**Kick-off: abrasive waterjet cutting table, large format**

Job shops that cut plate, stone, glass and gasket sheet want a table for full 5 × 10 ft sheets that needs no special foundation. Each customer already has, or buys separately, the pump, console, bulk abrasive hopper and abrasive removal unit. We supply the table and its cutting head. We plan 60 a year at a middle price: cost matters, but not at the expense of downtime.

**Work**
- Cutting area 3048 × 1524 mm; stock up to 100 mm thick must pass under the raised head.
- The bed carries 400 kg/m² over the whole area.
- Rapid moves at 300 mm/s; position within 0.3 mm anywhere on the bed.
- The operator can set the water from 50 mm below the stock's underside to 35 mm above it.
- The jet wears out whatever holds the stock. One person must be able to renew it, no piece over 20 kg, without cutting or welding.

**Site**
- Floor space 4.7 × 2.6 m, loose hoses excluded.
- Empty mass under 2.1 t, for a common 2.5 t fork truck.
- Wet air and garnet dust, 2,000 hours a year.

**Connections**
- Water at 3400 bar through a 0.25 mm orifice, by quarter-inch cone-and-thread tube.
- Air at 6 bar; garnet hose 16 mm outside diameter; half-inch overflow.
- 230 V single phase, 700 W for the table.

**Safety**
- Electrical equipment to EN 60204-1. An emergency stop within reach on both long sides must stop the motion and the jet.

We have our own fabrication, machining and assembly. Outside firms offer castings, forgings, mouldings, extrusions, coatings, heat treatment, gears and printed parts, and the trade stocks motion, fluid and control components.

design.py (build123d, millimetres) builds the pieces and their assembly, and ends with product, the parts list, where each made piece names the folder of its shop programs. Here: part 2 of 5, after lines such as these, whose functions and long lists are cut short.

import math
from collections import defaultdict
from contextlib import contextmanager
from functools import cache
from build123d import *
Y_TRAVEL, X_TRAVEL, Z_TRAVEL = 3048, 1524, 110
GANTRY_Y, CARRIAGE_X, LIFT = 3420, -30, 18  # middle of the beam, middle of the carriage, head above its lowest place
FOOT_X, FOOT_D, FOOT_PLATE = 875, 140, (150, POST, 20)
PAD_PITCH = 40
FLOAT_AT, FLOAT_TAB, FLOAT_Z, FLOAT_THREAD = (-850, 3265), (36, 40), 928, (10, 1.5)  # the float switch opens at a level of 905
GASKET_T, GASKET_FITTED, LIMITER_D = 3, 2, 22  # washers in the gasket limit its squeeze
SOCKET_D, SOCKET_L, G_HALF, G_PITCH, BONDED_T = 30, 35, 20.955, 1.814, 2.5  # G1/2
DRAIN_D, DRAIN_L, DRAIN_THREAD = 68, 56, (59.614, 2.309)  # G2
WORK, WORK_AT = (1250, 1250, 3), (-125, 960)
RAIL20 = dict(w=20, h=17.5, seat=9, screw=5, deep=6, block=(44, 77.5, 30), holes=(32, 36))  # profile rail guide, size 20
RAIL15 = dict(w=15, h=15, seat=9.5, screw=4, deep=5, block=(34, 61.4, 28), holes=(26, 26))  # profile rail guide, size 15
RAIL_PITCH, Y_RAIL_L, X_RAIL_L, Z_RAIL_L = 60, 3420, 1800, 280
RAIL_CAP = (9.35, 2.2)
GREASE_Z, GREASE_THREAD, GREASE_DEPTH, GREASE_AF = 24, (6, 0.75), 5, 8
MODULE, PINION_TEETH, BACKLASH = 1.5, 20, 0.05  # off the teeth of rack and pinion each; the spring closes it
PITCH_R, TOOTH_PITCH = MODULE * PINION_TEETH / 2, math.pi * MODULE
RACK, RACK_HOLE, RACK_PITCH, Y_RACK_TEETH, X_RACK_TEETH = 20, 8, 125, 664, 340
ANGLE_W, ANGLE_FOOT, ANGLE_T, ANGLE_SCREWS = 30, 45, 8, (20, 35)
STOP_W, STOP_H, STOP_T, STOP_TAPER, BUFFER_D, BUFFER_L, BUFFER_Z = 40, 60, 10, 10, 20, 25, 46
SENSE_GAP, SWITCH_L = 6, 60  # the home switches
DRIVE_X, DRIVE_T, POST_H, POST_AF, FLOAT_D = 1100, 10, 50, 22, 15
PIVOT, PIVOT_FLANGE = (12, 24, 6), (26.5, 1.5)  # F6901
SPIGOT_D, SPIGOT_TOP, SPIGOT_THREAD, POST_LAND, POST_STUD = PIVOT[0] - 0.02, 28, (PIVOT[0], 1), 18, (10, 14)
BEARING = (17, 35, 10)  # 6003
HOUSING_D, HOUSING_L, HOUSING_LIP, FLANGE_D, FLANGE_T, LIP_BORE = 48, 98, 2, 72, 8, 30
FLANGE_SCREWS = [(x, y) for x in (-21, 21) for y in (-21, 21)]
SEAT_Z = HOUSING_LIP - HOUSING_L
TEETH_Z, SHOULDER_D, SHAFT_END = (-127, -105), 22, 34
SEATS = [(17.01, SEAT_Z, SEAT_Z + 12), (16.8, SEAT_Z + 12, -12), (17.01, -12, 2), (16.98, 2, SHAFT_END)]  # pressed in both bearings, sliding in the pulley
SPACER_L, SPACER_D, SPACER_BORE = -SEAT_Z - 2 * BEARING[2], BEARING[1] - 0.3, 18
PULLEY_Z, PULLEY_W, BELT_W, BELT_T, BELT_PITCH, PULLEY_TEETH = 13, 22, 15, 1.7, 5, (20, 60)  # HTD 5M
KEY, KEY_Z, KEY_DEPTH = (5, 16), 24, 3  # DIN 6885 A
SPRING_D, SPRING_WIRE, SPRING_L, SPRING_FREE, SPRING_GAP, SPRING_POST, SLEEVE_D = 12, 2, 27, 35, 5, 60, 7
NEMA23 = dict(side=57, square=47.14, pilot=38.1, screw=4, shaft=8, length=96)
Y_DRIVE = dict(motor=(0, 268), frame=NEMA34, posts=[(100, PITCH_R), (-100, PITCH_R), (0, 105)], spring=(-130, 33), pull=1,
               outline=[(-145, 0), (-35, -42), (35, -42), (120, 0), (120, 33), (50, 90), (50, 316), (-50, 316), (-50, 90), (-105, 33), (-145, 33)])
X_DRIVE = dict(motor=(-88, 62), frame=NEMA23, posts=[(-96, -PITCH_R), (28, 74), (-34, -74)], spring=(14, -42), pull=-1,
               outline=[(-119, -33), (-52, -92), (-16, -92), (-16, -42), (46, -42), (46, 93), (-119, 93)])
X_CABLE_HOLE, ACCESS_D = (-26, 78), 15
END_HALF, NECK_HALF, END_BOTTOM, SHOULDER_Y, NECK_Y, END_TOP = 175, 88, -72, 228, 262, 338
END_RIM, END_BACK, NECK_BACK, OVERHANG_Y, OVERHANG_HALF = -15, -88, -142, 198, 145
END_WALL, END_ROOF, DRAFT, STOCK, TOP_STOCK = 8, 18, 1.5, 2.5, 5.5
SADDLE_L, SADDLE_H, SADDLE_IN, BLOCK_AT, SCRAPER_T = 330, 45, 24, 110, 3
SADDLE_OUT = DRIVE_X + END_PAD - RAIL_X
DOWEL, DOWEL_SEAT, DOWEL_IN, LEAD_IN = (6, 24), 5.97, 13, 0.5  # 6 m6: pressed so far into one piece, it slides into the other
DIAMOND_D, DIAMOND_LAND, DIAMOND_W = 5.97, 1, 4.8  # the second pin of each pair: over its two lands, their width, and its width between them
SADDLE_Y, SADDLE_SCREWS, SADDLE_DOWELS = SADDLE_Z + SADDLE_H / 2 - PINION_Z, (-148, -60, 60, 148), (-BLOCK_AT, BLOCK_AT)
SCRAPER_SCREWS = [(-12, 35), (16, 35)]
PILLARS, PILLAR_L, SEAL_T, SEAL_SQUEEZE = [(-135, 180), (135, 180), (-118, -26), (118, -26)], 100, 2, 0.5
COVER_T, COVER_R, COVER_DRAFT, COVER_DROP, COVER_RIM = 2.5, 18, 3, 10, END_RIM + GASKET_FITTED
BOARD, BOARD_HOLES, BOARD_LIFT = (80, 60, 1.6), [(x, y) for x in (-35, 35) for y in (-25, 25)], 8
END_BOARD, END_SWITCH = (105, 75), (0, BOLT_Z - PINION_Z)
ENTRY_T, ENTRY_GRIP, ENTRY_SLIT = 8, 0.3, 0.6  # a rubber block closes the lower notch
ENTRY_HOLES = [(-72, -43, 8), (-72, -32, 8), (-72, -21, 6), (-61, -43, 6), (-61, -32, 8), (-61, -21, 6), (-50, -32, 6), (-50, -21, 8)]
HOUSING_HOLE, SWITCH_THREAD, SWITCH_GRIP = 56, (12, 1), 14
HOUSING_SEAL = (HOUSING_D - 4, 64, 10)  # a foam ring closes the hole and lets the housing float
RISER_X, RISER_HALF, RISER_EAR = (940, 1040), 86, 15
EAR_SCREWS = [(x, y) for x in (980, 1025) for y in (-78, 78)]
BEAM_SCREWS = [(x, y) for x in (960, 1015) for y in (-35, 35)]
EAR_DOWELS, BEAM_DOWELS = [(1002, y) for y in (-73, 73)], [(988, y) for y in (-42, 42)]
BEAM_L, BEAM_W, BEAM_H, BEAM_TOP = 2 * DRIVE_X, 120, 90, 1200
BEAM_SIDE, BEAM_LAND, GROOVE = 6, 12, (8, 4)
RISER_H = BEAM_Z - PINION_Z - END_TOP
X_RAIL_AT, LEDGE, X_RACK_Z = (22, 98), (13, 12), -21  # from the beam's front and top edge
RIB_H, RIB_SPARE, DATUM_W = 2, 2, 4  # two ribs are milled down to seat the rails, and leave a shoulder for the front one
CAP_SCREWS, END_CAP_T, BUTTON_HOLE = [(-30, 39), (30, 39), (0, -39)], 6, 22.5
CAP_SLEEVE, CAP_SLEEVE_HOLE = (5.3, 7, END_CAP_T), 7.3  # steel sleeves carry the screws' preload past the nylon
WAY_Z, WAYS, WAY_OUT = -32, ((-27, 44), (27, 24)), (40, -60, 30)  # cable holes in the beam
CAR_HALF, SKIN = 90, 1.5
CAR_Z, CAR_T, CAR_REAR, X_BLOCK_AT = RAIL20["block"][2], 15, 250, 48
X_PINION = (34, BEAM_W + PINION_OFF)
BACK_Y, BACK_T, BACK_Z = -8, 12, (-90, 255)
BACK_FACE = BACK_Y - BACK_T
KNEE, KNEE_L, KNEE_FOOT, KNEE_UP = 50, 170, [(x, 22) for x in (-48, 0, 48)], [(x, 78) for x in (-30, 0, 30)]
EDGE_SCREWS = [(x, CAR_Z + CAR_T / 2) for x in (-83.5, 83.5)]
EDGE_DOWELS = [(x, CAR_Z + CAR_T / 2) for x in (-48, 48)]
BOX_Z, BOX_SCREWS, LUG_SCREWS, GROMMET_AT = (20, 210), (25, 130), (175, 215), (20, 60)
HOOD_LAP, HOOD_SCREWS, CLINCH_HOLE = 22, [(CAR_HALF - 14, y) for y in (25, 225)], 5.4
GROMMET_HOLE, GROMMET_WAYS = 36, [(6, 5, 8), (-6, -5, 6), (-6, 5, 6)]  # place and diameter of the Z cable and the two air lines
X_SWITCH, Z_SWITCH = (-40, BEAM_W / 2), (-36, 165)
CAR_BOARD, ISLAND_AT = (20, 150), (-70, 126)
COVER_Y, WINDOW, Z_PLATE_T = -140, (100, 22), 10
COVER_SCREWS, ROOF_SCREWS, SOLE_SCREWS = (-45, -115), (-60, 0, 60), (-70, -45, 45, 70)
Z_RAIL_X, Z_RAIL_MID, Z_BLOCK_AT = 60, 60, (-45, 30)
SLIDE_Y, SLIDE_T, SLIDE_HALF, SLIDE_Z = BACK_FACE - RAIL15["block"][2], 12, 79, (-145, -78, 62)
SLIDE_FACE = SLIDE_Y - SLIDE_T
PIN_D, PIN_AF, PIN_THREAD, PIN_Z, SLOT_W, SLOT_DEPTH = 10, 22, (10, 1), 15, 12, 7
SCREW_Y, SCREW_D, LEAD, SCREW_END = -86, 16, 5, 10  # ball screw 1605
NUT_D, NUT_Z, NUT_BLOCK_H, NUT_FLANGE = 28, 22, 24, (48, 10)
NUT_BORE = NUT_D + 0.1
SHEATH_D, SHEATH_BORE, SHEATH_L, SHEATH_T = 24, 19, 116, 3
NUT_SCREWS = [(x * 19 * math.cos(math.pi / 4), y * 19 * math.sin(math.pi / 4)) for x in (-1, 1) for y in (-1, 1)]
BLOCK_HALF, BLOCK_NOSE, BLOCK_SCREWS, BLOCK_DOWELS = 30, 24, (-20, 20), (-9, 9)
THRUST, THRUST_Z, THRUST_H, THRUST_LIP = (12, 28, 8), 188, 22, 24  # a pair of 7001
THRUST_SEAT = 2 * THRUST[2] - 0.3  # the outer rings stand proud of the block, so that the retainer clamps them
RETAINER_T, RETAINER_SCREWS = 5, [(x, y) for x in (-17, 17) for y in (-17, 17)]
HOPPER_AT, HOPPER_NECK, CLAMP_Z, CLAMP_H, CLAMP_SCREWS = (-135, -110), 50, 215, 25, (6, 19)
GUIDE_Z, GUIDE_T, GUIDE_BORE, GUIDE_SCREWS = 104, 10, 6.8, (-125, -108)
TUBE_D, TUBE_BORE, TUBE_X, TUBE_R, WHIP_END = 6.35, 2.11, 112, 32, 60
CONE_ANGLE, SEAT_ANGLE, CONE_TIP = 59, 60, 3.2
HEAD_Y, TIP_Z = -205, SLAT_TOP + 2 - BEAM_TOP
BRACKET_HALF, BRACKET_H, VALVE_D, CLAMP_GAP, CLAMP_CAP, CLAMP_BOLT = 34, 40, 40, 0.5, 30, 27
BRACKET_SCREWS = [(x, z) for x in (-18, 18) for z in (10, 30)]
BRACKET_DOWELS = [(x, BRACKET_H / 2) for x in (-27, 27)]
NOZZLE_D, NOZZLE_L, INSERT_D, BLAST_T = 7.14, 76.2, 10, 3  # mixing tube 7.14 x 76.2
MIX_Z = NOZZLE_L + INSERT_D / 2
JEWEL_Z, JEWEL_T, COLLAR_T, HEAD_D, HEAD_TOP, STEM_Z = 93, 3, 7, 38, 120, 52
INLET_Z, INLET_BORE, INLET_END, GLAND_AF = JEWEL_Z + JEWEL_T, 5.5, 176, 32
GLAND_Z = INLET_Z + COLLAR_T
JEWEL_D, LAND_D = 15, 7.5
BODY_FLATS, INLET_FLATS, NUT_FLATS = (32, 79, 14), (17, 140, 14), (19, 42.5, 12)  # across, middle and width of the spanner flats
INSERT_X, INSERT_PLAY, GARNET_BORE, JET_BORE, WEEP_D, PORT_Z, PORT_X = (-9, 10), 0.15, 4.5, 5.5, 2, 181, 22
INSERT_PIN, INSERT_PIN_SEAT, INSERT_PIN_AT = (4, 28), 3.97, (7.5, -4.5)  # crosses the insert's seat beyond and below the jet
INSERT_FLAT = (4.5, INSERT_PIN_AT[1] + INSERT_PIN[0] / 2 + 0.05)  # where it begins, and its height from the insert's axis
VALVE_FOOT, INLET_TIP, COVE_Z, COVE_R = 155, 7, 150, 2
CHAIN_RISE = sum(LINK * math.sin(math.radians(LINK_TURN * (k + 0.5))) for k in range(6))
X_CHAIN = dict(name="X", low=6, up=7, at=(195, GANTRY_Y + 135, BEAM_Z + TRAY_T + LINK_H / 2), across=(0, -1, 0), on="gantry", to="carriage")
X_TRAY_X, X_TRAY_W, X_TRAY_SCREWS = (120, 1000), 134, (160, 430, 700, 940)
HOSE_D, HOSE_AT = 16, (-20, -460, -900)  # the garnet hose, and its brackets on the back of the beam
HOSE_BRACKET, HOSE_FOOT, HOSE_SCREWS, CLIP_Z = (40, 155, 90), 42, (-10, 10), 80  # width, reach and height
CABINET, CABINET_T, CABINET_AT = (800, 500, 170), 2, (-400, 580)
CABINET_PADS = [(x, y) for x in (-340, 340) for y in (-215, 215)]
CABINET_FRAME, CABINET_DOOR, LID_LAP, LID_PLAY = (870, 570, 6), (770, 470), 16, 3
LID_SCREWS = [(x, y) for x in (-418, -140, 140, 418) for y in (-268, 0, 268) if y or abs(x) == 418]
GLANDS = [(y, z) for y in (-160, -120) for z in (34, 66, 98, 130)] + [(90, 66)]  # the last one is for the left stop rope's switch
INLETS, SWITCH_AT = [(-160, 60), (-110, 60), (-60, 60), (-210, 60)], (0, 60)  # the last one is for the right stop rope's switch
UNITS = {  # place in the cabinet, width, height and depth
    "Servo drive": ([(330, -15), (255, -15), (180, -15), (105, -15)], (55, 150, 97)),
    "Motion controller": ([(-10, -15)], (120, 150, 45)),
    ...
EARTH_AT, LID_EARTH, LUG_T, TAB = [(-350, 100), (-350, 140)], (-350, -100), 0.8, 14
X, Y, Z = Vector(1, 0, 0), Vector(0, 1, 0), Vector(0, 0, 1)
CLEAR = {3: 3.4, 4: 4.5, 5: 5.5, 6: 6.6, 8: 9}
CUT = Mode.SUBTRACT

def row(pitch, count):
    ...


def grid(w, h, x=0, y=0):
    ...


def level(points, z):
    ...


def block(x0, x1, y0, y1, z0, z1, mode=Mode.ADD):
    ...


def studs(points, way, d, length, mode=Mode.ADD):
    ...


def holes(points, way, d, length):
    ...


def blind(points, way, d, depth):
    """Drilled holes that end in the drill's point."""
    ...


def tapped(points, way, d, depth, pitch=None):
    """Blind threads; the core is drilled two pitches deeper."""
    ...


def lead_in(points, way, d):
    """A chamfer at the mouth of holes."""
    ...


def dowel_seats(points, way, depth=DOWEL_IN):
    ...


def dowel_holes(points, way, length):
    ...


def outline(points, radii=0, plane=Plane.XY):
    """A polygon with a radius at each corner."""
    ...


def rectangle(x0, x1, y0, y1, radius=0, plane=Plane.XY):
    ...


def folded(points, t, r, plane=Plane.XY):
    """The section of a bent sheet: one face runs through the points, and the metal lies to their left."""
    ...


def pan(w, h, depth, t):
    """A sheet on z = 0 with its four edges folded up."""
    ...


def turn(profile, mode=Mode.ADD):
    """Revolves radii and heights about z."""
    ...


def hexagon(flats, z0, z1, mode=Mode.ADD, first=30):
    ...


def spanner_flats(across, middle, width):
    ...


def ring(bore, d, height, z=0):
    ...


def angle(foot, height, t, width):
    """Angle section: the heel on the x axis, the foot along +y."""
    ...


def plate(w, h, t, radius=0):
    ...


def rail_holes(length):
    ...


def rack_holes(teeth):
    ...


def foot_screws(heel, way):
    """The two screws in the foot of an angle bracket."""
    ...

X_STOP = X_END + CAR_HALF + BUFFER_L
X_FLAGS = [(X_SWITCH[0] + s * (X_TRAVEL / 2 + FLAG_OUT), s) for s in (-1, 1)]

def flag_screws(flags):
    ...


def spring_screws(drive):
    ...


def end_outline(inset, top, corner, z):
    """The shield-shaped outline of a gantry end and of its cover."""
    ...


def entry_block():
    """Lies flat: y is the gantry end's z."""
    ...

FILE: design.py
def make_cable_entry():
    """Grips the cables that come up from the chain; they are pushed in through the slits."""
    with BuildPart() as part:
        entry_block()
        for x, y, d in ENTRY_HOLES:
            holes([(x, y, 0)], Z, d, ENTRY_T)
            block(x - ENTRY_SLIT / 2, x + ENTRY_SLIT / 2, y, END_RIM, 0, ENTRY_T, CUT)
    return part.part


def make_housing_seal():
    return ring(*HOUSING_SEAL)


def make_cover_gasket():
    """On the casting's rim; at the top the beam cap roofs the joint."""
    with BuildPart() as part:
        extrude(end_outline(0, END_TOP, 0, 0), GASKET_T, Z)
        extrude(end_outline(END_WALL, END_TOP, 0, 0), GASKET_T, Z, mode=CUT)
    return part.part


def cover_body(inset):
    """The drive cover's outside, or with an inset the forming tool; its face falls away over the neck."""
    face = PILLAR_L - POST_H + COVER_T - inset
    with BuildPart() as part:
        extrude(end_outline(inset, END_TOP - inset, 28 - inset, COVER_RIM), face - COVER_RIM, Z, taper=COVER_DRAFT)
        fall = [(-100, face), (SHOULDER_Y - 20, face), (END_TOP + 20, face - COVER_DROP), (END_TOP + 20, END_RIM), (-100, END_RIM)]
        extrude(outline(fall, [0, 300 - inset, 0, 0, 0], Plane.YZ), 200, X, both=True, mode=Mode.INTERSECT)
        sides = part.faces().filter_by(lambda f: abs(f.normal_at().Z) < 0.5)
        crown = part.faces().filter_by(lambda f: f.normal_at().Z > 0.5)
        fillet([e for e in crown.edges() if e in sides.edges()], COVER_R - inset)
    return part.part


def make_drive_cover():
    with BuildPart() as part:
        add(cover_body(0))
        add(cover_body(COVER_T), mode=CUT)
        holes(level(PILLARS, PILLAR_L - POST_H - 1), Z, CLEAR[5], COVER_T + 2)
    return part.part


def block_screws(rail, x=0, y=0):
    """The four screws of a guide block whose rail runs along x."""
    return grid(rail["holes"][1], rail["holes"][0], x, y)


SADDLE_BOLTS, SADDLE_GRIP = [p for x in (-BLOCK_AT, BLOCK_AT) for p in block_screws(RAIL20, x)], 25


def make_saddle():
    """Joins two guide blocks to a gantry end; x along the rail, y outward."""
    with BuildPart() as part:
        block(-SADDLE_L / 2, SADDLE_L / 2, -SADDLE_IN, SADDLE_OUT, 0, SADDLE_H)
        holes(level(SADDLE_BOLTS, 0), Z, CLEAR[5], SADDLE_H)
        holes(level(SADDLE_BOLTS, SADDLE_GRIP), Z, 10, SADDLE_H)
        tapped([(x, SADDLE_OUT, SADDLE_H / 2) for x in SADDLE_SCREWS], -Y, 8, 20)
        dowel_seats([(x, SADDLE_OUT, SADDLE_H / 2) for x in SADDLE_DOWELS], -Y)
        for s in (-1, 1):
            tapped([(s * SADDLE_L / 2, y, z) for y, z in SCRAPER_SCREWS], X * -s, 4, 9)
    return part.part


def make_scraper():
    with BuildPart() as part:
        low, notch = 4 - RAIL20["block"][2], RAIL20["h"] + 0.5 - RAIL20["block"][2]
        half = RAIL20["w"] / 2 + 0.5
        corners = [(-SADDLE_IN, SADDLE_H), (-SADDLE_IN, 0), (6 - SADDLE_IN, low), (-half, low), (-half, notch),
                   (half, notch), (half, low), (SADDLE_OUT - 6, low), (SADDLE_OUT, 0), (SADDLE_OUT, SADDLE_H)]
        extrude(outline(corners, [2, 0, 2, 0, 0, 0, 0, 2, 0, 2]), SCRAPER_T, Z)
        holes(level(SCRAPER_SCREWS, 0), Z, CLEAR[4], SCRAPER_T)
        holes([(0, GREASE_Z - RAIL20["block"][2], 0)], Z, GREASE_THREAD[0] + 0.6, SCRAPER_T)
    return part.part


RISER_MID, RISER_GRIP = sum(RISER_X) / 2, 19


def make_beam_riser():
    with BuildPart() as part:
        half = (RISER_X[1] - RISER_X[0]) / 2
        extrude(rectangle(-half, half, -RISER_HALF, RISER_HALF, 4), RISER_EAR, Z)
        block(-half, half, -BEAM_W / 2, BEAM_W / 2, 0, RISER_H)
        holes([(x - RISER_MID, y, 0) for x, y in EAR_SCREWS], Z, CLEAR[6], RISER_EAR)
        holes([(x - RISER_MID, y, 0) for x, y in BEAM_SCREWS], Z, CLEAR[8], RISER_H)
        holes([(x - RISER_MID, y, 0) for x, y in BEAM_SCREWS], Z, 15, RISER_H - RISER_GRIP)
        dowel_holes([(x - RISER_MID, y, 0) for x, y in EAR_DOWELS], Z, RISER_EAR)
        dowel_seats([(x - RISER_MID, y, RISER_H) for x, y in BEAM_DOWELS], -Z)
    return part.part


# ================================================================ beam
RAIL_SEATS = [(y - RAIL20["w"] / 2 - RIB_SPARE * k, y + RAIL20["w"] / 2 + RIB_SPARE) for k, y in enumerate(X_RAIL_AT)]


def beam_section():
    """As extruded; y from the front, z from the top: two grooves in front, a ledge for the rack behind, two ribs on top."""
    w, deep = GROOVE
    grooves = [(y, z + v) for z in (-0.25 * BEAM_H, -0.75 * BEAM_H) for y, v in ((0, w / 2), (deep, w / 2), (deep, -w / 2), (0, -w / 2))]
    seat = X_RACK_Z - RACK / 2
    ledge = [(BEAM_W, seat - LEDGE[1]), (BEAM_W + LEDGE[0] + 1, seat - LEDGE[1]), (BEAM_W + LEDGE[0] + 1, seat), (BEAM_W, seat)]
    room = [(BEAM_SIDE + deep, -BEAM_LAND), (BEAM_SIDE + deep, BEAM_LAND - BEAM_H), (BEAM_W - BEAM_SIDE, BEAM_LAND - BEAM_H), (BEAM_W - BEAM_SIDE, -BEAM_LAND)]
    (datum, inner), rear = RAIL_SEATS
    ribs = [p for y0, y1 in (rear, (datum - DATUM_W, inner)) for p in ((y1, 0), (y1, RIB_H), (y0, RIB_H), (y0, 0))]
    return [(0, 0), *grooves, (0, -BEAM_H), (BEAM_W, -BEAM_H), *ledge, (BEAM_W, 0), *ribs], room


def make_beam():
    skin, room = beam_section()
    middle = BEAM_W / 2
    with BuildPart() as part:
        extrude(outline(skin, 0, Plane.YZ), BEAM_L / 2, X, both=True)
        extrude(outline(room, 0, Plane.YZ), BEAM_L / 2, X, both=True, mode=CUT)
        for y0, y1 in RAIL_SEATS:
            block(-BEAM_L / 2, BEAM_L / 2, y0, y1, 0, RIB_H, CUT)
        holes([(x, y, 0) for x in rail_holes(X_RAIL_L) for y in X_RAIL_AT], -Z, 5, BEAM_LAND)
        holes([(x, middle, 0) for x in flag_screws(X_FLAGS)], -Z, 5, BEAM_LAND)
        holes([(X_PINION[0] + x, BEAM_W + RACK_HOLE, X_RACK_Z - RACK / 2) for x in rack_holes(X_RACK_TEETH)], -Z, 5, LEDGE[1])
        holes([(x, BEAM_W, WAY_OUT[1]) for x in X_TRAY_SCREWS], -Y, 5, BEAM_SIDE)
        holes([(x + v, BEAM_W, WAY_OUT[1]) for x in HOSE_AT for v in HOSE_SCREWS], -Y, 5, BEAM_SIDE)
        holes([(WAY_OUT[0], BEAM_W, WAY_OUT[1])], -Y, WAY_OUT[2], BEAM_SIDE)
        for s in (-1, 1):
            holes([(x, middle, 0) for x in foot_screws(s * X_STOP, s)], -Z, 6, BEAM_LAND)
            holes([(s * x, middle + y, -BEAM_H) for x, y in BEAM_SCREWS], Z, 8, BEAM_LAND)
            dowel_holes([(s * x, middle + y, -BEAM_H) for x, y in BEAM_DOWELS], Z, BEAM_LAND)
            tapped([(s * BEAM_L / 2, middle + y, z - BEAM_H / 2) for y, z in CAP_SCREWS], X * -s, 5, 12)
            for y, d in WAYS:
                holes([(s * (DRIVE_X + WAY_Z), middle + s * y, -BEAM_H)], Z, d, BEAM_LAND)
    return part.part


def make_beam_cap():
    """Closes the beam, carries the stop button, and roofs the cables' way up from the gantry end."""
    low, wall, inner = -BEAM_H / 2 - RISER_H, 4, RISER_X[1] - DRIVE_X
    with BuildPart() as part:
        extrude(rectangle(-RISER_HALF, RISER_HALF, low, -BEAM_H / 2, [0, 0, 8, 8], Plane.XY.offset(inner)), END_CAP_T - inner, Z)
        extrude(rectangle(wall - RISER_HALF, RISER_HALF - wall, low, -BEAM_H / 2 - wall, [0, 0, 4, 4], Plane.XY.offset(inner)), -inner, Z, mode=CUT)
        block(-BEAM_W / 2, BEAM_W / 2, low, -BEAM_H / 2, inner, 0, CUT)
        extrude(rectangle(-BEAM_W / 2, BEAM_W / 2, -BEAM_H / 2, BEAM_H / 2, [0, 0, 4, 4]), END_CAP_T, Z)
        holes(level(CAP_SCREWS, 0), Z, CAP_SLEEVE_HOLE, END_CAP_T)
        holes([(0, 0, 0)], Z, BUTTON_HOLE, END_CAP_T)
    return part.part


# ================================================================ drive units
def involute(r):
    """Half the angle that a pinion's tooth takes up at this radius."""
    base = PITCH_R * math.cos(math.radians(20))
    roll = lambda v: math.tan(a := math.acos(min(base / v, 1))) - a
    return (TOOTH_PITCH / 2 - BACKLASH) / (2 * PITCH_R) + roll(PITCH_R) - roll(r)


SHAFT = [(0, TEETH_Z[0]), (PITCH_R + MODULE, TEETH_Z[0]), (PITCH_R + MODULE, TEETH_Z[1]), (SHOULDER_D / 2, TEETH_Z[1]), (SHOULDER_D / 2, SEAT_Z),
         *((d / 2, min(z, SHAFT_END - 0.8)) for d, *span in SEATS for z in span), (SEATS[-1][0] / 2 - 0.8, SHAFT_END), (0, SHAFT_END)]


def make_pinion_shaft():
    root, base, tip = PITCH_R - 1.25 * MODULE, PITCH_R * math.cos(math.radians(20)), PITCH_R + MODULE + 0.2
    flank = lambda r, s: (r * math.cos(involute(r)), s * r * math.sin(involute(r)))
    other = lambda r: tuple(Vector(flank(r, -1)).rotate(Axis.Z, 360 / PINION_TEETH))[:2]
    with BuildPart() as part:
        turn(SHAFT)
        with BuildSketch(Plane.XY.offset(TEETH_Z[0])):
            with BuildSketch(mode=Mode.PRIVATE) as gap:
                with BuildLine():
                    ThreePointArc(flank(base, 1), flank(PITCH_R, 1), flank(tip, 1))
                    Line(flank(tip, 1), other(tip))
                    ThreePointArc(other(tip), other(PITCH_R), other(base))
                    Polyline(other(base), other(root), flank(root, 1), flank(base, 1))
                make_face()
            with PolarLocations(0, PINION_TEETH):
                add(gap.sketch)
        extrude(amount=TEETH_Z[1] - TEETH_Z[0], mode=CUT)
        with BuildSketch(Plane.YZ.offset(BEARING[0] / 2 - KEY_DEPTH)):
            with Locations((0, KEY_Z)):
                SlotOverall(KEY[1], KEY[0], rotation=90)
        extrude(amount=KEY[0], mode=CUT)
        tapped([(0, 0, SHAFT_END)], -Z, 6, 16)
    return part.part


HOUSING = [(LIP_BORE / 2, -HOUSING_L), (HOUSING_D / 2 - 1, -HOUSING_L), (HOUSING_D / 2, 1 - HOUSING_L), (HOUSING_D / 2, -FLANGE_T), (FLANGE_D / 2, -FLANGE_T),
           (FLANGE_D / 2, 0), (BEARING[1] / 2 + 0.5, 0), (BEARING[1] / 2, -0.5), (BEARING[1] / 2, SEAT_Z), (LIP_BORE / 2, SEAT_Z)]


def make_bearing_housing():
    with BuildPart() as part:
        turn(HOUSING)
        holes(level(FLANGE_SCREWS, 0), -Z, CLEAR[5], FLANGE_T)
    return part.part


def make_outer_spacer():
    return ring(LIP_BORE, SPACER_D, SPACER_L)


def make_inner_spacer():
    return ring(SPACER_BORE, SHOULDER_D, SPACER_L)


def make_pulley_spacer():
    return ring(SPACER_BORE, SHOULDER_D, PULLEY_Z)


SPIGOT_Z = (-PIVOT_FLANGE[1], DRIVE_T + PIVOT_FLANGE[1])
POST_CORNERS = 2 * POST_AF / math.sqrt(3)
POST_FOOT = [(POST_STUD[0] / 2 - 1, -POST_H - POST_STUD[1]), (POST_STUD[0] / 2, 1 - POST_H - POST_STUD[1]), (POST_STUD[0] / 2, -POST_H - 3),
             (POST_STUD[0] / 2 - 1.1, -POST_H - 3), (POST_STUD[0] / 2 - 1.1, -POST_H), (POST_CORNERS / 2, -POST_H)]
POST_HEAD = [(POST_CORNERS / 2, 2 * SPIGOT_Z[0]), (POST_LAND / 2, 2 * SPIGOT_Z[0]), (POST_LAND / 2, SPIGOT_Z[0]), (SPIGOT_D / 2, SPIGOT_Z[0]),
             (SPIGOT_D / 2, SPIGOT_TOP - 0.8), (SPIGOT_D / 2 - 0.8, SPIGOT_TOP)]


def make_drive_post():
    """A hexagon pillar with a stud below; its spigot takes the pivot's bearings or two slip washers, and a fine-pitch nut takes up all their play."""
    with BuildPart() as part:
        turn([(0, POST_FOOT[0][1]), *POST_FOOT, *POST_HEAD, (0, SPIGOT_TOP)])
        hexagon(POST_AF, POST_FOOT[0][1], SPIGOT_TOP, Mode.INTERSECT, first=0)
    return part.part


def drive_plate(drive):
    """Swings in two preloaded ball bearings on its first post, and slides between washers on the other two. The motor slides in slots to tension the belt."""
    (mx, my), frame = drive["motor"], drive["frame"]
    slant = math.degrees(math.atan2(my, mx))
    with BuildPart() as part:
        extrude(outline(drive["outline"], 8), DRIVE_T, Z)
        with BuildSketch():
            with Locations(*grid(frame["square"], frame["square"], mx, my)):
                SlotCenterToCenter(4, CLEAR[frame["screw"]] + 0.5, rotation=slant)
            with Locations((mx, my)):
                SlotCenterToCenter(4, frame["pilot"] + 0.5, rotation=slant)
        extrude(amount=DRIVE_T, mode=CUT)
        holes([(0, 0, 0)], Z, LIP_BORE, DRIVE_T)
        holes(level(FLANGE_SCREWS, 0), Z, 5, DRIVE_T)
        holes(level(drive["posts"][:1], 0), Z, PIVOT[1], DRIVE_T)
        for z, way in ((0, Z), (DRIVE_T, -Z)):
            lead_in(level(drive["posts"][:1], z), way, PIVOT[1])
        holes(level(drive["posts"][1:], 0), Z, FLOAT_D, DRIVE_T)
        tapped([(*drive["spring"], DRIVE_T / 2)], Y * -drive["pull"], 5, 16)
        # X: the motor's cable passes. Y: the home switch and the board's inner screw are reached.
        ways = [X_CABLE_HOLE] if drive is X_DRIVE else [END_SWITCH, tuple(Vector(END_BOARD) + Vector(BOARD_HOLES[0]))[:2]]
        holes(level(ways, 0), Z, ACCESS_D, DRIVE_T)
    return part.part


def make_y_drive_plate():
    return drive_plate(Y_DRIVE)


def make_x_drive_plate():
    return drive_plate(X_DRIVE)


def make_spring_bracket():
    with BuildPart() as part:
        angle(ANGLE_FOOT, SPRING_POST, ANGLE_T, ANGLE_W)
        holes([(0, y, 0) for y in ANGLE_SCREWS], Z, CLEAR[6], ANGLE_T)
        holes([(0, 0, POST_H + DRIVE_T / 2)], Y, SLEEVE_D + 1.5, ANGLE_T)
    return part.part


def make_mesh_spring():
    return ring(SPRING_D - 2 * SPRING_WIRE, SPRING_D, SPRING_L)


# ================================================================ carriage
CAR_TOP, CAR_SIDE = CAR_Z + CAR_T, CAR_HALF - SKIN
CAR_BOLTS, CAR_GRIP = [p for x in (-X_BLOCK_AT, X_BLOCK_AT) for y in X_RAIL_AT for p in block_screws(RAIL20, x, y)], 7
on_carriage = lambda points: [(X_PINION[0] + x, X_PINION[1] + y) for x, y in points]


def make_carriage_plate():
    (mx, my), = on_carriage([X_DRIVE["motor"]])
    with BuildPart() as part:
        corners = [(-CAR_SIDE, BACK_Y), (CAR_SIDE, BACK_Y), (CAR_SIDE, CAR_REAR), (mx + 35, CAR_REAR), (mx + 35, my - 35), (-CAR_SIDE, my - 35)]
        extrude(outline(corners, [0, 0, 4, 4, 10, 4], Plane.XY.offset(CAR_Z)), CAR_T, Z)
        holes(level(CAR_BOLTS, CAR_Z), Z, CLEAR[5], CAR_T)
        holes(level(CAR_BOLTS, CAR_Z + CAR_GRIP), Z, 10, CAR_T)
        holes([(*X_PINION, CAR_Z)], Z, HOUSING_HOLE, CAR_T)
        holes([(*X_SWITCH, CAR_Z)], Z, 12, CAR_T)
        holes(level(on_carriage(X_DRIVE["posts"]), CAR_Z), Z, POST_STUD[0], CAR_T)
        holes(level(on_carriage(spring_screws(X_DRIVE)) + KNEE_FOOT, CAR_Z), Z, 6, CAR_T)
        tapped([(x, BACK_Y, z) for x, z in EDGE_SCREWS], Y, 5, 16)
        dowel_seats([(x, BACK_Y, z) for x, z in EDGE_DOWELS], Y)
        for s in (-1, 1):
            tapped([(s * CAR_SIDE, y, CAR_Z + CAR_T / 2) for y in BOX_SCREWS], X * -s, 4, 9)
        tapped([(CAR_SIDE, y, CAR_Z + CAR_T / 2) for y in LUG_SCREWS], -X, 5, 10)
    return part.part


def make_carriage_knee():
    with BuildPart() as part:
        angle(KNEE, KNEE, ANGLE_T, KNEE_L)
        holes([(x, y - BACK_Y, 0) for x, y in KNEE_FOOT], Z, CLEAR[6], ANGLE_T)
        holes([(x, 0, z - CAR_TOP) for x, z in KNEE_UP], Y, CLEAR[6], ANGLE_T)
    return part.part


ISLAND_SCREWS = [(ISLAND_AT[0] - 8, ISLAND_AT[1] + v) for v in (-20, 20)]


def make_back_plate():
    with BuildPart() as part:
        block(-CAR_HALF, CAR_HALF, BACK_FACE, BACK_Y, *BACK_Z)
        cross = lambda points, d: holes([(x, BACK_FACE, z) for x, z in points], Y, d, BACK_T)
        cross([(x, Z_RAIL_MID + z) for x in (-Z_RAIL_X, Z_RAIL_X) for z in rail_holes(Z_RAIL_L)] + ISLAND_SCREWS, 4)
        cross([(CAR_BOARD[0] + x, CAR_BOARD[1] + z) for x, z in BOARD_HOLES], 3)
        cross(KNEE_UP, 6)
        cross(EDGE_SCREWS, CLEAR[5])
        cross([(x, THRUST_Z + THRUST_H / 2) for x in BLOCK_SCREWS], CLEAR[6])
        cross([(x, BACK_Z[0] + Z_PLATE_T / 2) for x in SOLE_SCREWS], CLEAR[4])
        cross([(0, PIN_Z)], PIN_THREAD[0])
        cross([Z_SWITCH], 12)
        dowel_holes([(x, BACK_Y, z) for x, z in EDGE_DOWELS] + [(x, BACK_Y, THRUST_Z + THRUST_H / 2) for x in BLOCK_DOWELS], -Y, BACK_T)
        tapped([(x, BACK_Y - BACK_T / 2, BACK_Z[1]) for x in ROOF_SCREWS], -Z, 5, 13)
        tapped([(-CAR_HALF, BACK_Y - BACK_T / 2, CLAMP_Z + z) for z in CLAMP_SCREWS], X, 6, 13)
    return part.part


STOP_POST = [(4.2, -BACK_T), (5, 0.8 - BACK_T), (5, -2), (4.3, -2), (4.3, 0), (13, 0), (13, 26), (PIN_D / 2, 26), (PIN_D / 2, 32.5), (PIN_D / 2 - 0.5, 33)]


def make_stop_post():
    """Screwed into the back plate; its nose stands in the slot of the slide."""
    with BuildPart() as part:
        turn([(0, -BACK_T), *STOP_POST, (0, STOP_POST[-1][1])])
        hexagon(PIN_AF, -BACK_T, STOP_POST[-1][1], Mode.INTERSECT, first=0)
    return part.part


def cover_threads():
    for s in (-1, 1):
        tapped([(s * CAR_SIDE, y, Z_PLATE_T / 2) for y in COVER_SCREWS], X * -s, 4, 9)


def make_motor_plate():
    with BuildPart() as part:
        extrude(rectangle(-CAR_SIDE, CAR_SIDE, COVER_Y + SKIN, BACK_Y, 3), Z_PLATE_T, Z)
        holes([(0, SCREW_Y, 0)], Z, NEMA23["pilot"] + 0.2, Z_PLATE_T)
        holes(level(grid(NEMA23["square"], NEMA23["square"], 0, SCREW_Y), 0), Z, CLEAR[4], Z_PLATE_T)
        holes([(x, BACK_Y - BACK_T / 2, 0) for x in ROOF_SCREWS], Z, CLEAR[5], Z_PLATE_T)
        cover_threads()
    return part.part


def make_sole_plate():
    gap, front = BRACKET_HALF + 3, COVER_Y + SKIN
    with BuildPart() as part:
        side = [(gap, SLIDE_Y + 9), (gap, front), (CAR_SIDE, front), (CAR_SIDE, BACK_FACE)]
        extrude(outline(side + [(-x, y) for x, y in side[::-1]], [5, 3, 3, 0, 0, 3, 3, 5]), Z_PLATE_T, Z)
        tapped([(x, BACK_FACE, Z_PLATE_T / 2) for x in SOLE_SCREWS], -Y, 4, 10)
        cover_threads()
    return part.part


COVER_ROWS = (BACK_Z[0] + Z_PLATE_T / 2, BACK_Z[1] + Z_PLATE_T / 2)


def make_z_cover():
    with BuildPart() as part:
        path = [(-CAR_HALF, BACK_FACE), (-CAR_HALF, COVER_Y), (CAR_HALF, COVER_Y), (CAR_HALF, BACK_FACE)]
        extrude(folded(path, SKIN, SKIN, Plane.XY.offset(BACK_Z[0])), BACK_Z[1] + Z_PLATE_T - BACK_Z[0], Z)
        extrude(rectangle(-WINDOW[0] / 2, WINDOW[0] / 2, BACK_Z[0] - 10, WINDOW[1], 5, Plane.XZ.offset(-COVER_Y)), SKIN, Y, mode=CUT)
        holes([(-CAR_HALF, y, z) for y in COVER_SCREWS for z in COVER_ROWS], X, CLEAR[4], 2 * CAR_HALF)
        holes([(CAR_HALF, y, GUIDE_Z + GUIDE_T / 2) for y in GUIDE_SCREWS], -X, CLINCH_HOLE, SKIN)
    return part.part


BOX_REAR = CAR_REAR + 2 * SKIN


def box_side(top, x):
    """Notched for the grease nipples of the guide blocks."""
    low, half = BOX_Z[0], GREASE_AF / 2 + 2
    notches = [p for y in X_RAIL_AT for p in ((y - half, low), (y - half, GREASE_Z + half), (y + half, GREASE_Z + half), (y + half, low))]
    return outline([(BACK_Y, low), *notches, (BOX_REAR - 20, low), (BOX_REAR, low + 20), (BOX_REAR, top), (BACK_Y, top)], 0, Plane.YZ.offset(x))


def make_carriage_box():
    """Roof, left side and back: a hood that lifts off the drive and the board."""
    low, top = BOX_Z
    with BuildPart() as part:
        extrude(folded([(CAR_HALF, top), (-CAR_HALF, top), (-CAR_HALF, low + 20)], SKIN, SKIN, Plane.XZ.offset(-BACK_Y)), CAR_REAR - BACK_Y, Y)
        extrude(folded([(BOX_REAR, low + 20), (BOX_REAR, top), (0, top)], SKIN, SKIN, Plane.YZ), CAR_HALF - 2 * SKIN, X, both=True)
        extrude(box_side(top - 3 * SKIN, -CAR_HALF), SKIN, X)
        block(0.5 - CAR_SIDE, CAR_SIDE, BOX_REAR - SKIN, BOX_REAR, low + 20, top - 3 * SKIN)
        holes([(-CAR_HALF, y, CAR_Z + CAR_T / 2) for y in BOX_SCREWS], X, CLEAR[4], SKIN)
        holes([(*GROMMET_AT, top)], -Z, GROMMET_HOLE, SKIN)
        holes(level(HOOD_SCREWS, top), -Z, CLEAR[4], SKIN)
    return part.part


def make_box_side():
    """Stays on the carriage with the chain's end; the hood is screwed to its folded top."""
    top = BOX_Z[1] - SKIN
    y, z = X_CHAIN["at"][1] - GANTRY_Y + BEAM_W / 2, X_CHAIN["at"][2] + CHAIN_RISE - BEAM_TOP
    with BuildPart() as part:
        extrude(folded([(CAR_HALF, BOX_Z[0] + 20), (CAR_HALF, top), (CAR_HALF - HOOD_LAP, top)], SKIN, SKIN, Plane.XZ.offset(-BACK_Y)), CAR_REAR - BACK_Y, Y)
        extrude(box_side(top - 3 * SKIN, CAR_SIDE), SKIN, X)
        holes(level(HOOD_SCREWS, top), -Z, CLINCH_HOLE, SKIN)
        extrude(rectangle(y - 40, y + 40, z - 16, z + 16, 3, Plane.YZ.offset(CAR_SIDE)), SKIN, X, mode=CUT)
        holes([(CAR_SIDE, y, CAR_Z + CAR_T / 2) for y in BOX_SCREWS], X, CLEAR[4], SKIN)
        holes([(CAR_SIDE, y, CAR_Z + CAR_T / 2) for y in LUG_SCREWS], X, CLEAR[5], SKIN)
    return part.part


# ================================================================ Z axis
def screw_block(height, back):
    """A block round the ball screw that is screwed to a plate at y = back."""
    extrude(rectangle(-BLOCK_HALF, BLOCK_HALF, -BLOCK_NOSE, back - SCREW_Y, [6, 6, 0, 0]), height, Z)
    tapped([(x, back - SCREW_Y, height / 2) for x in BLOCK_SCREWS], -Y, 6, 15 if back == BACK_FACE else 10.5)


def make_thrust_block():
    with BuildPart() as part:
        screw_block(THRUST_H, BACK_FACE)
        holes([(0, 0, 0)], Z, THRUST_LIP, THRUST_H)
        holes([(0, 0, THRUST_H)], -Z, THRUST[1], THRUST_SEAT)
        lead_in([(0, 0, THRUST_H)], -Z, THRUST[1])
        dowel_seats([(x, BACK_FACE - SCREW_Y, THRUST_H / 2) for x in BLOCK_DOWELS], -Y)
        tapped(level(RETAINER_SCREWS, THRUST_H), -Z, 4, 10)
    return part.part


def make_bearing_retainer():
    """Bears on the outer rings alone; its screws are tightened crosswise to 1 N m."""
    with BuildPart() as part:
        plate(2 * BLOCK_NOSE, 2 * BLOCK_NOSE, RETAINER_T, 6)
        holes([(0, 0, 0)], Z, THRUST_LIP, RETAINER_T)
        holes(level(RETAINER_SCREWS, 0), Z, CLEAR[4], RETAINER_T)
    return part.part


def make_nut_block():
    """Has no dowels: it is tightened with the slide at the top, and so lines up with the thrust bearings."""
    with BuildPart() as part:
        screw_block(NUT_BLOCK_H, SLIDE_FACE)
        holes([(0, 0, 0)], Z, NUT_BORE, NUT_BLOCK_H)
        lead_in([(0, 0, 0)], Z, NUT_BORE)
        holes(level(NUT_SCREWS, 0), Z, 5, NUT_BLOCK_H)
    return part.part

SHEATH = [(SHEATH_D / 2 - 1, -SHEATH_L), (SHEATH_D / 2, 1 - SHEATH_L), (SHEATH_D / 2, -SHEATH_T), (NUT_FLANGE[0] / 2, -SHEATH_T), (NUT_FLANGE[0] / 2, 0)]


def make_screw_sheath():
    """Keeps the spray off the end of the ball screw, which runs out under the nut as the slide rises."""
    with BuildPart() as part:
        turn([(0, -SHEATH_L), *SHEATH, (0, 0)])
        holes([(0, 0, 0)], -Z, SHEATH_BORE, SHEATH_L - 2)
        holes([(0, 0, 0)], -Z, WEEP_D, SHEATH_L)
        holes(level(NUT_SCREWS, 0), -Z, CLEAR[5], SHEATH_T)
    return part.part


SLIDE_BOLTS = [p for x in (-Z_RAIL_X, Z_RAIL_X) for z in Z_BLOCK_AT for p in grid(*RAIL15["holes"], x, z)]


def make_slide_plate():
    """Lies flat: y is the machine's height, z runs to the front. The ends of the slot behind stop it on the pin."""
    low, wide, top = SLIDE_Z
    with BuildPart() as part:
        side = [(BRACKET_HALF, low), (BRACKET_HALF, wide), (SLIDE_HALF, wide), (SLIDE_HALF, top)]
        extrude(outline(side + [(-x, y) for x, y in side[::-1]], [0, 5, 4, 4, 4, 4, 5, 0]), SLIDE_T, Z)
        with BuildSketch():
            with Locations((0, PIN_Z - Z_TRAVEL / 2)):
                SlotOverall(Z_TRAVEL + PIN_D, SLOT_W, rotation=90)
        extrude(amount=SLOT_DEPTH, mode=CUT)
        holes(level(SLIDE_BOLTS, 0), Z, CLEAR[4], SLIDE_T)
        holes([(x, NUT_Z + NUT_BLOCK_H / 2, 0) for x in BLOCK_SCREWS] + [(x, low + z, 0) for x, z in BRACKET_SCREWS], Z, CLEAR[6], SLIDE_T)
        dowel_holes([(x, low + z, SLIDE_T) for x, z in BRACKET_DOWELS], -Z, SLIDE_T)
    return part.part


def make_head_bracket():
    back = SLIDE_FACE - HEAD_Y
    with BuildPart() as part:
        block(-BRACKET_HALF, BRACKET_HALF, CLAMP_GAP, back, 0, BRACKET_H)
        holes([(0, 0, 0)], Z, VALVE_D, BRACKET_H)
        extrude(rectangle(12 - BRACKET_HALF, BRACKET_HALF - 12, 35, back - 25, 10), BRACKET_H, Z, mode=CUT)
        tapped([(x, back, z) for x, z in BRACKET_SCREWS], -Y, 6, 15)
        dowel_seats([(x, back, z) for x, z in BRACKET_DOWELS], -Y)
        tapped([(x, CLAMP_GAP, BRACKET_H / 2) for x in (-CLAMP_BOLT, CLAMP_BOLT)], Y, 6, 15)
    return part.part


def make_head_clamp():
    with BuildPart() as part:
        extrude(rectangle(-BRACKET_HALF, BRACKET_HALF, -CLAMP_CAP, -CLAMP_GAP, [2, 2, 0, 0]), BRACKET_H, Z)
        holes([(0, 0, 0)], Z, VALVE_D, BRACKET_H)
        holes([(x, -CLAMP_CAP, BRACKET_H / 2) for x in (-CLAMP_BOLT, CLAMP_BOLT)], Y, CLEAR[6], CLAMP_CAP)
    return part.part


CLAMP_ARM, CLAMP_RING = 15, 35


def make_hopper_clamp():
    inner, back = -CAR_HALF - HOPPER_AT[0], BACK_Y + 2 - HOPPER_AT[1]
    with BuildPart() as part:
        corners = [(-CLAMP_RING, -CLAMP_RING), (inner, -CLAMP_RING), (inner, back), (inner - CLAMP_ARM, back), (inner - CLAMP_ARM, CLAMP_RING), (-CLAMP_RING, CLAMP_RING)]
        extrude(outline(corners, [30, 30, 0, 0, 12, 30]), CLAMP_H, Z)
        holes([(0, 0, 0)], Z, HOPPER_NECK + 0.2, CLAMP_H)
        holes([(inner, BACK_Y - BACK_T / 2 - HOPPER_AT[1], z) for z in CLAMP_SCREWS], -X, CLEAR[6], CLAMP_ARM)
        holes([(0, -CLAMP_RING, CLAMP_H / 2)], Y, 6, CLAMP_RING - HOPPER_NECK / 2 + 1)
    return part.part


def make_tube_guide():
    """From the side of the Z cover to the pressure tube, which slides in it."""
    x, y = CAR_HALF - TUBE_X, GUIDE_SCREWS[1] + 8 - HEAD_Y
    with BuildPart() as part:
        corners = [(x, y), (x, COVER_Y - HEAD_Y), (-12, -12), (12, -12), (12, 12), (x + GUIDE_T, COVER_Y - HEAD_Y + 5), (x + GUIDE_T, y)]
        extrude(outline(corners, [0, 5, 10, 10, 10, 5, 2]), GUIDE_T, Z)
        holes([(0, 0, 0)], Z, GUIDE_BORE, GUIDE_T)
        holes([(x, v - HEAD_Y, GUIDE_T / 2) for v in GUIDE_SCREWS], X, CLEAR[4], GUIDE_T)
    return part.part


# ================================================================ cutting head
HEAD_BORE, GLAND_THREAD, STEM_THREAD, NIPPLE_THREAD = 7.17, (30, 1.5), (14, 1), (12, 1)
INLET_THREAD = (19.05, 1.588)  # 3/4-16 UNF, the valve's outlet
HEAD_OUT = [(6, STEM_Z), (7, STEM_Z + 1), (7, 65), (6.2, 65), (6.2, 68), (HEAD_D / 2 - 1, 68), (HEAD_D / 2, 69), (HEAD_D / 2, HEAD_TOP - 0.5), (HEAD_D / 2 - 0.5, HEAD_TOP)]
HEAD_IN = [(15, HEAD_TOP), (15, 100), (14.25, 100), (14.25, JEWEL_Z), (HEAD_BORE / 2, JEWEL_Z), (HEAD_BORE / 2, STEM_Z)]


def make_head_body():
    with BuildPart() as part:
        turn(HEAD_OUT + HEAD_IN)
        side = [(-HEAD_D / 2, 0, MIX_Z)]
        tapped(side, X, NIPPLE_THREAD[0], NIPPLE_DEPTH, NIPPLE_THREAD[1])
        blind(side, X, INSERT_D, HEAD_D / 2 + INSERT_X[1])
        holes([(HEAD_D / 2, 0, MIX_Z)], -X, JET_BORE, 10)  # to knock the insert out
        holes([(HEAD_D / 2, 0, INLET_Z)], -X, WEEP_D, 6)  # weep hole
        spanner_flats(*BODY_FLATS)
        holes([(INSERT_PIN_AT[0], -HEAD_D / 2, MIX_Z + INSERT_PIN_AT[1])], Y, INSERT_PIN_SEAT, HEAD_D)
    return part.part


def cone_length(d0, d1, included):
    return (d1 - d0) / 2 / math.tan(math.radians(included / 2))


INLET_ROOT = INLET_THREAD[0] - 2.45
INLET_CONE = INLET_END - cone_length(INLET_TIP, INLET_ROOT, CONE_ANGLE)
INLET = [(LAND_D / 2, INLET_Z), (12, INLET_Z + 1), (12, GLAND_Z), (10, GLAND_Z), (10, COVE_Z), (INLET_THREAD[0] / 2, COVE_Z), (INLET_THREAD[0] / 2, INLET_CONE - 1.2),
         (INLET_ROOT / 2, INLET_CONE), (INLET_TIP / 2, INLET_END)]


def make_inlet_tube():
    """Seals metal to metal: by its cone in the valve, and by a narrow land on the orifice. The thread runs out into a round cove."""
    with BuildPart() as part:
        turn([(INLET_BORE / 2, INLET_Z), *INLET, (INLET_BORE / 2, INLET_END)])
        with Locations((0, 0, COVE_Z)):
            Torus(INLET_ROOT / 2 + COVE_R, COVE_R, mode=CUT)
        spanner_flats(*INLET_FLATS)
    return part.part


GLAND = [(13.5, GLAND_Z), (15, GLAND_Z + 1.5), (15, 119), (13.8, 119), (13.8, 122), (20, 122), (20, 132)]
GLAND_BORE = 20.5


def make_gland_nut():
    with BuildPart() as part:
        turn([(GLAND_BORE / 2, GLAND_Z), *GLAND, (GLAND_BORE / 2, GLAND[-1][1])])
        hexagon(GLAND_AF, GLAND_Z, GLAND[-1][1], Mode.INTERSECT, first=0)
    return part.part


def make_mixing_insert():
    """Along z, 0 on the jet: garnet comes in from below, and the jet crosses it. Only with its flat over the body's pin does it go home."""
    with BuildPart() as part:
        studs([(0, 0, INSERT_X[0])], Z, INSERT_D - INSERT_PLAY, INSERT_X[1] - INSERT_X[0])
        blind([(0, 0, INSERT_X[0])], Z, GARNET_BORE, -INSERT_X[0])
        holes([(-INSERT_D / 2, 0, 0)], X, JET_BORE, INSERT_D)
        block(-INSERT_D, INSERT_FLAT[1], -INSERT_D, INSERT_D, INSERT_FLAT[0], INSERT_X[1], CUT)
    return part.part


NIPPLE, NIPPLE_AF, NIPPLE_DEPTH = [(4.9, 0), (4.9, 3.5), (6, 4.6), (6, 11), (5.2, 11), (5.2, 13), (9, 13), (9, 19), (3.4, 19), (3.4, 31), (2.9, 33)], 14, 8


def make_garnet_nipple():
    with BuildPart() as part:
        turn([(GARNET_BORE / 2, 0), *NIPPLE, (GARNET_BORE / 2, NIPPLE[-1][1])])
        hexagon(NIPPLE_AF, 0, NIPPLE[-1][1], Mode.INTERSECT, first=0)
    return part.part


NUT_OUT = [(10, 40.5), (11, 41.5), (11, 62.5), (10.5, 63)]
NUT_IN = [(7, 63), (7, 50.4), (6.5, 50.4), (6.5, 48.5), (5.5, 48.5), (4, 42.5), (4, 40.5)]


def make_collet_nut():
    with BuildPart() as part:
        turn(NUT_OUT + NUT_IN)
        spanner_flats(*NUT_FLATS)
    return part.part


# ================================================================ electrics
CABINET_BOLTS = [(x + v, y) for x, y in CABINET_PADS for v in row(PAD_PITCH, 2)]


def unit_studs():
    return [(x, y + s * (size[1] + TAB) / 2) for places, size in UNITS.values() for x, y in places for s in (-1, 1)]


def make_cabinet():
    """Back and ends, seen from behind the machine, the back on z = 0. Roof, floor and frame are welded on all round, and the studs close their holes."""
    w, h, depth = CABINET
    t = CABINET_T
    with BuildPart() as part:
        extrude(folded([(-w / 2, depth), (-w / 2, 0), (w / 2, 0), (w / 2, depth)], t, t, Plane.XZ), h / 2 - t, Y, both=True)
        holes(level(CABINET_BOLTS, 0), Z, CLEAR[8], t)
        holes(level(unit_studs() + EARTH_AT, 0), Z, 4, t)
        holes([(w / 2, y, z) for y, z in GLANDS], -X, 16.2, t)
        holes([(-w / 2, y, z) for y, z in INLETS], X, 16.2, t)
        holes([(-w / 2, *SWITCH_AT)], X, BUTTON_HOLE, t)
    return part.part


def make_cabinet_side():
    """Roof or floor."""
    w, _, depth = CABINET
    with BuildPart() as part:
        extrude(rectangle(-w / 2, w / 2, 0, depth, [2 * CABINET_T, 2 * CABINET_T, 0, 0]), CABINET_T, Z)
    return part.part


def door_frame(t, hole):
    w, h = CABINET_DOOR
    with BuildPart() as part:
        plate(*CABINET_FRAME[:2], t, 6)
        extrude(rectangle(-w / 2, w / 2, -h / 2, h / 2, 10), t, Z, mode=CUT)
        holes(level(LID_SCREWS, 0), Z, hole, t)
    return part.part


def make_cabinet_frame():
    """Its tapped holes lie outside the walls; above the roof it keeps run-off from the gasket."""
    return door_frame(CABINET_FRAME[2], 6)


def make_cabinet_gasket():
    return door_frame(GASKET_T, LIMITER_D + 0.5)


def make_cabinet_lid():
    """No vents: the walls shed the 120 W of the drives and supplies at 18 K over the room."""
    w, h = (v + 2 * (CABINET_T + LID_PLAY) for v in CABINET_FRAME[:2])
    with BuildPart() as part:
        pan(w, h, LID_LAP, CABINET_T)
        holes([(*LID_EARTH, 0)], Z, 4, CABINET_T)
        holes(level(LID_SCREWS, 0), Z, CLEAR[6], CABINET_T)
    return part.part


def bare_board():
    with BuildPart() as part:
        plate(*BOARD)
        holes(level(BOARD_HOLES, 0), Z, 3.2, BOARD[2])
    return part.part


def make_end_board():
    return bare_board()


def make_carriage_board():
    return bare_board()


# ================================================================ bought parts
HEADS = {"ISO4762": {3: (5.5, 3), 4: (7, 4), 5: (8.5, 5), 6: (10, 6), 8: (13, 8)}, "ISO7380": {4: (7.6, 2.2), 5: (9.5, 2.75), 6: (10.5, 3.3), 8: (14, 4.4)}}
KEYS = {"ISO4762": {3: 2.5, 4: 3, 5: 4, 6: 5, 8: 6}, "ISO7380": {4: 2.5, 5: 3, 6: 4, 8: 5}}


def screw(norm, d, length):
    r, k = HEADS[norm][d][0] / 2, HEADS[norm][d][1]
    head = [(r, 0.9 * k), (0.9 * r, k)] if norm == "ISO4762" else [(r, 0.15 * k), (0.9 * r, 0.4 * k), (0.42 * r, k)]
    tip = min(0.12 * d, 0.6)
    with BuildPart() as part:
        turn([(0, -length), (d / 2 - tip, -length), (d / 2, tip - length), (d / 2, 0), (r, 0), *head, (0, k)])
        hexagon(KEYS[norm][d], 0.45 * k, k, CUT)
    return part.part


def cap_screw(d, length):
    return screw("ISO4762", d, length)


def button_screw(d, length):
    return screw("ISO7380", d, length)


def nut(d, flats, height):
    with BuildPart() as part:
        hexagon(flats, 0, height)
        holes([(0, 0, 0)], Z, d, height)
    return part.part


def lock_nut(d, flats, height, collar, top):
    """collar: its radii below and above."""
    with BuildPart() as part:
        hexagon(flats, 0, height)
        turn([(0, height), (collar[0], height), (collar[1], top), (0, top)])
        holes([(0, 0, 0)], Z, d, top)
    return part.part


def clinch_stud():
    with BuildPart() as part:
        turn([(0, 0), (2, 0), (2, 11.5), (1.55, 12), (0, 12)])
    return part.part


def dowel(d, length):
    with BuildPart() as part:
        turn([(0, 0), (0.4 * d, 0), (d / 2, 0.1 * d), (d / 2, length - 0.1 * d), (0.4 * d, length), (0, length)])
    return part.part


def make_diamond_pin():
    """The round shank is pressed in. The nose bears only on its two lands, at +y and -y, so its hole may lie 0.08 off along x."""
    (d, length), r = DOWEL, DIAMOND_D / 2
    shank = [(0, 0), (0.4 * d, 0), (d / 2, 0.1 * d), (d / 2, DOWEL_IN)]
    with BuildPart() as part:
        turn([*shank, (r, DOWEL_IN), (r, length - 0.1 * d), (0.4 * d, length), (0, length)])
        for s in (-1, 1):
            flank = [(s * DIAMOND_LAND / 2, d), (s * DIAMOND_LAND / 2, r - 0.05), (s * DIAMOND_W / 2, 0)]
            relief = [(s * d, d), *flank, *((x, -y) for x, y in flank[1::-1]), (s * d, -d)]
            extrude(outline(relief, 0, Plane.XY.offset(DOWEL_IN)), length - DOWEL_IN, Z, mode=CUT)
    return part.part


def set_screw(d, length):
    with BuildPart() as part:
        turn([(0, -length), (0.38 * d, -length), (d / 2, 0.12 * d - length), (d / 2, 0), (0, 0)])
        hexagon(d / 2, -2.3, 0, CUT)
    return part.part


def hex_spacer(d, flats, length):
    with BuildPart() as part:
        hexagon(flats, 0, length)
        studs([(0, 0, 0)], -Z, d, 1.6 * d + 1)
        holes([(0, 0, length)], -Z, d, min(12, length - 1.5))
    return part.part


def make_jack_bolt():
    with BuildPart() as part:
        hexagon(24, 0, 10)
        studs([(0, 0, 0)], -Z, 16, 70)
    return part.part


def make_foot():
    with BuildPart() as part:
        r = FOOT_D / 2
        turn([(0, 0), (r, 0), (r, 10), (r - 8, 18), (26, 26), (18, 42), (0, 42)])
    return part.part


def make_foot_stud():
    with BuildPart() as part:
        hexagon(24, 42, 52)
        studs([(0, 0, 52)], Z, 20, 98)
    return part.part


def make_drain_valve():
    """Ball valve with its lever across, shut, and a tail for a 50 mm hose."""
    with BuildPart() as part:
        r = DRAIN_THREAD[0] / 2
        turn([(0, -22), (r, -22), (r, 0), (34, 18), (42, 32), (42, 72), (33, 86), (33, 104), (25, 104), (25, 150), (0, 150)])
        hexagon(68, 0, 18)
        studs([(0, 0, 52)], Y, 20, 62)
        block(-14, 170, 62, 67, 40, 64)
        holes([(0, 0, -22)], Z, 46, 50)
        holes([(0, 0, 150)], -Z, 44, 74)
    return part.part


def make_relief_valve():
    with BuildPart() as part:
        studs([(0, 0, 0)], -Z, G_HALF, 14)
        hexagon(27, 0, 10)
        turn([(0, 10), (13, 10), (19, 16), (19, 56), (10, 62), (10, 72), (0, 72)])
        holes([(0, 0, -14)], Z, 14, 36)
        holes([(-19, 0, 30)], X, 12, 38)
    return part.part


FLOAT_TOP = 16


def make_float_switch():
    with BuildPart() as part:
        r = FLOAT_THREAD[0] / 2
        turn([(0, -46), (7, -46), (7, -44), (11, -44), (13, -41), (13, -23), (11, -20), (4, -20), (4, -4), (r, 0), (r, FLOAT_TOP), (0, FLOAT_TOP)])
        hexagon(14, -4, 0)
    return part.part


def make_level_valve():
    with BuildPart() as part:
        studs([(0, 0, 0)], -Z, G_HALF, 14)
        hexagon(27, 0, 10)
        block(-22, 22, -20, 20, 10, 55)
        studs([(0, 20, 33)], Y, 30, 42)
        block(-14, 14, 30, 58, 46, 70)
        holes([(0, 0, -14)], Z, 12, 40)
    return part.part


def make_air_regulator():
    with BuildPart() as part:
        block(-34, 34, -14, 14, 0, 3)
        block(-10, 10, -14, 14, 3, 30)
        block(-26, 26, 14, 66, 12, 64)
        block(-10, 10, 0, 20, 12, 30)
        studs([(0, 66, 38)], Y, 34, 40)
        studs([(0, 14, 48)], -Y, 30, 95)
        studs([(0, 40, 64)], Z, 42, 20)
        holes([(x, 0, 0) for x in row(PAD_PITCH, 2)], Z, CLEAR[8], 3)
    return part.part


def make_workpiece():
    with BuildPart() as part:
        plate(*WORK)
    return part.part


def rail_section(rail, gap=0):
    w, h = rail["w"] / 2 + gap, rail["h"] + gap
    side = [(w, 0), (w, 0.25 * h), (w - 2, 0.4 * h), (w - 2, 0.58 * h), (w, 0.72 * h), (w, h - 1), (w - 1, h)]
    return outline(side + [(-y, z) for y, z in side[::-1]], 0, Plane.YZ)


def profile_rail(rail, length):
    with BuildPart() as part:
        extrude(rail_section(rail), length / 2, X, both=True)
        holes([(x, 0, 0) for x in rail_holes(length)], Z, CLEAR[rail["screw"]], rail["h"])
        holes([(x, 0, rail["seat"]) for x in rail_holes(length)], Z, HEADS["ISO4762"][rail["screw"]][0] + 0.8, rail["h"])
    return part.part


def make_rail_cap():
    with BuildPart() as part:
        studs([(0, 0, 0)], Z, *RAIL_CAP)
    return part.part


def guide_block(rail):
    w, length, h = rail["block"]
    with BuildPart() as part:
        block(-0.33 * length, 0.33 * length, -w / 2, w / 2, 4.5, h)
        block(-length / 2, length / 2, 0.5 - w / 2, w / 2 - 0.5, 4.5, h - 0.5)
        extrude(rail_section(rail, 0.04), length, X, both=True, mode=CUT)
        holes(level(block_screws(rail), h), -Z, rail["screw"], rail["deep"])
        if rail is RAIL20:
            holes([(length / 2, 0, GREASE_Z)], -X, GREASE_THREAD[0], GREASE_DEPTH + 1)
    return part.part


def grease_nipple(neck):
    """Its hexagon stands off by a neck."""
    with BuildPart() as part:
        r = GREASE_THREAD[0] / 2
        turn([(0, -GREASE_DEPTH), (r, -GREASE_DEPTH), (r, neck + 4), (2.3, neck + 6), (3.25, neck + 8), (2.2, neck + 11), (0, neck + 11)])
        hexagon(GREASE_AF, neck, neck + 4)
    return part.part


GREASE_NECK = SADDLE_L / 2 + SCRAPER_T + 1 - BLOCK_AT - RAIL20["block"][1] / 2


def make_buffer():
    with BuildPart() as part:
        turn([(0, -8), (3, -8), (3, 0), (BUFFER_D / 2, 0), (BUFFER_D / 2, BUFFER_L - 2), (BUFFER_D / 2 - 2, BUFFER_L), (0, BUFFER_L)])
    return part.part


def make_home_switch():
    """Its sensing face on z = 0."""
    with BuildPart() as part:
        studs([(0, 0, 0)], Z, 12, SWITCH_L)
        studs([(0, 0, SWITCH_L)], Z, 7, 4)
    return part.part
